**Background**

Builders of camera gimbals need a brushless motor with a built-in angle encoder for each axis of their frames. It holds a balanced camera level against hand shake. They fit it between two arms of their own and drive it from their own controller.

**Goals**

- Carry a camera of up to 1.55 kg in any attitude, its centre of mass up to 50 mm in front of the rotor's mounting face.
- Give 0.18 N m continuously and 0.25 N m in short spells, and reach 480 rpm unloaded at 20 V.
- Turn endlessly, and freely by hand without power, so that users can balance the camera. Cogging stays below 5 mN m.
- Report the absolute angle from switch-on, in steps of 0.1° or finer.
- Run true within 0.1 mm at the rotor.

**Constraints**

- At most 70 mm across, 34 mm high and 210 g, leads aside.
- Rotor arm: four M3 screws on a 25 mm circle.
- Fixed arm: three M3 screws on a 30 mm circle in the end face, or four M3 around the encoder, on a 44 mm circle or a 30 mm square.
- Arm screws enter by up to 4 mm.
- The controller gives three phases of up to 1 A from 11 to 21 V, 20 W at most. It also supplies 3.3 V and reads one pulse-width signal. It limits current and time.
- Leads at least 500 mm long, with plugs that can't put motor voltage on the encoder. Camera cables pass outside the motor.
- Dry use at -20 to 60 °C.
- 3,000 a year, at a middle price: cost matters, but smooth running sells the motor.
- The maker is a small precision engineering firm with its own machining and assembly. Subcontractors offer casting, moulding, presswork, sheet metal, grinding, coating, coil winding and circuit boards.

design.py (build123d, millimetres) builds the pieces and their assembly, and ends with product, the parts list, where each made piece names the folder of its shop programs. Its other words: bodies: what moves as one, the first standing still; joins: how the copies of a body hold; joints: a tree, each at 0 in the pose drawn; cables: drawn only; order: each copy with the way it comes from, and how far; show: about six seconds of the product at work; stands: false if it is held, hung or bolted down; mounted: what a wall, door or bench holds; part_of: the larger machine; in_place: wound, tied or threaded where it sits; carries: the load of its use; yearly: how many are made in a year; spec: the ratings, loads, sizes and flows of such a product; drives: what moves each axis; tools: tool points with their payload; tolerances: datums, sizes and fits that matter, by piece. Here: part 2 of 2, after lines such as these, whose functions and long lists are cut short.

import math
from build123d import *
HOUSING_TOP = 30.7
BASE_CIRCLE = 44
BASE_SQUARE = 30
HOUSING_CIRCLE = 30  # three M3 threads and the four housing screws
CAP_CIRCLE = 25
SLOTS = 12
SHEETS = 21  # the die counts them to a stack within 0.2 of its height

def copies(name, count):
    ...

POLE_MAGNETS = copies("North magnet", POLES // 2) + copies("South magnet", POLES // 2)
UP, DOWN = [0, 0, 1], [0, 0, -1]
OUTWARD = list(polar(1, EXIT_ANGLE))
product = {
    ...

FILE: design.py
    "order": [
        {"put": ["Base-1"]},
        {"put": ["Bearing outer ring-1", "Bearing inner ring-1"], "from": DOWN, "travel": 10},
        {"put": ["Bearing outer ring-2", "Bearing inner ring-2"], "from": UP, "travel": 15},
        {"put": ["Terminal board-1"], "from": DOWN, "travel": 20},  # its three leads, soldered in before, go through the well first
        {"put": ["Lead potting-1"], "in_place": "poured"},  # from above; the board is the well's floor
        {"group": "wound stator", "steps": [
            {"put": ["Lamination-1"]},
            *[{"put": [sheet], "from": UP, "travel": 10} for sheet in copies("Lamination", SHEETS)[1:]],  # by the blanking punch, in the die
            {"put": ["Core insulation-1"], "in_place": "poured"},  # sprayed on and fused in the oven
            {"put": copies("Coil", SLOTS), "in_place": "wound"}]},
        {"put": ["@wound stator"], "from": DOWN, "travel": 20},  # then its twelve ends are soldered to their pads and varnished
        {"group": "rotor bell", "steps": [
            {"put": ["Rotor cap-1"]},
            {"put": ["Shaft-1"], "from": DOWN, "travel": 25},
            {"put": ["Rotor ring-1"], "from": UP, "travel": 25},
            {"put": POLE_MAGNETS, "from": UP, "travel": 20}]},
        {"put": ["@rotor bell"], "from": DOWN, "travel": 30},  # the inner rings' bond cures under the preload weight
        *[{"put": [name], "from": UP, "travel": 12} for name in ("Shim-1", "Circlip-1", "Magnet carrier-1", "Sensor magnet-1")],
        {"group": "encoder", "steps": [
            {"put": ["Encoder housing-1"]},
            {"group": "wired board", "steps": [
                {"put": ["Sensor board-1"]},
                {"put": ["Board socket-1"], "from": UP, "travel": 8},
                {"put": ["Board plug-1"], "from": OUTWARD, "travel": 8},
                {"put": ["Signal sleeve-1"], "from": OUTWARD, "travel": 8}]},
            {"put": ["@wired board"], "from": DOWN, "travel": 12},
            {"put": copies("Board screw", 3), "from": DOWN, "travel": 10},
            {"put": ["Cable tie-1"], "in_place": "tied"}]},  # looped on loosely before, now pushed against its stop and drawn tight
        {"put": ["@encoder"], "from": UP, "travel": 15},
        {"put": copies("Housing screw", 4), "from": UP, "travel": 15},
        {"put": ["Phase plug-1", "Signal plug-1"], "from": UP, "travel": 10},  # the wires' crimp contacts click into them
    ],
    "show": [
        {"move": {"rotor": 90}, "seconds": 1},
        {"move": {"rotor": -90}, "seconds": 1.5},
        {"move": {"rotor": 15}, "seconds": 0.7},
        {"move": {"rotor": 0}, "seconds": 0.3},
        {"move": {"rotor": 360}, "seconds": 2.5, "steady": True},
    ],
    "spec": {
        "grams": 207,
        "size": [None, None, HOUSING_TOP],
        "volts": 20,
        "watts": 20,
        "mates": [["Base-1", f"PCD {BASE_CIRCLE}"], ["Base-1", f"holes {BASE_SQUARE}"], ["Rotor cap-1", f"PCD {CAP_CIRCLE}"], ["Encoder housing-1", f"PCD {HOUSING_CIRCLE}"]],
        "loads": [{"joint": "rotor", "newton_metres": 0.25}],
    },
}
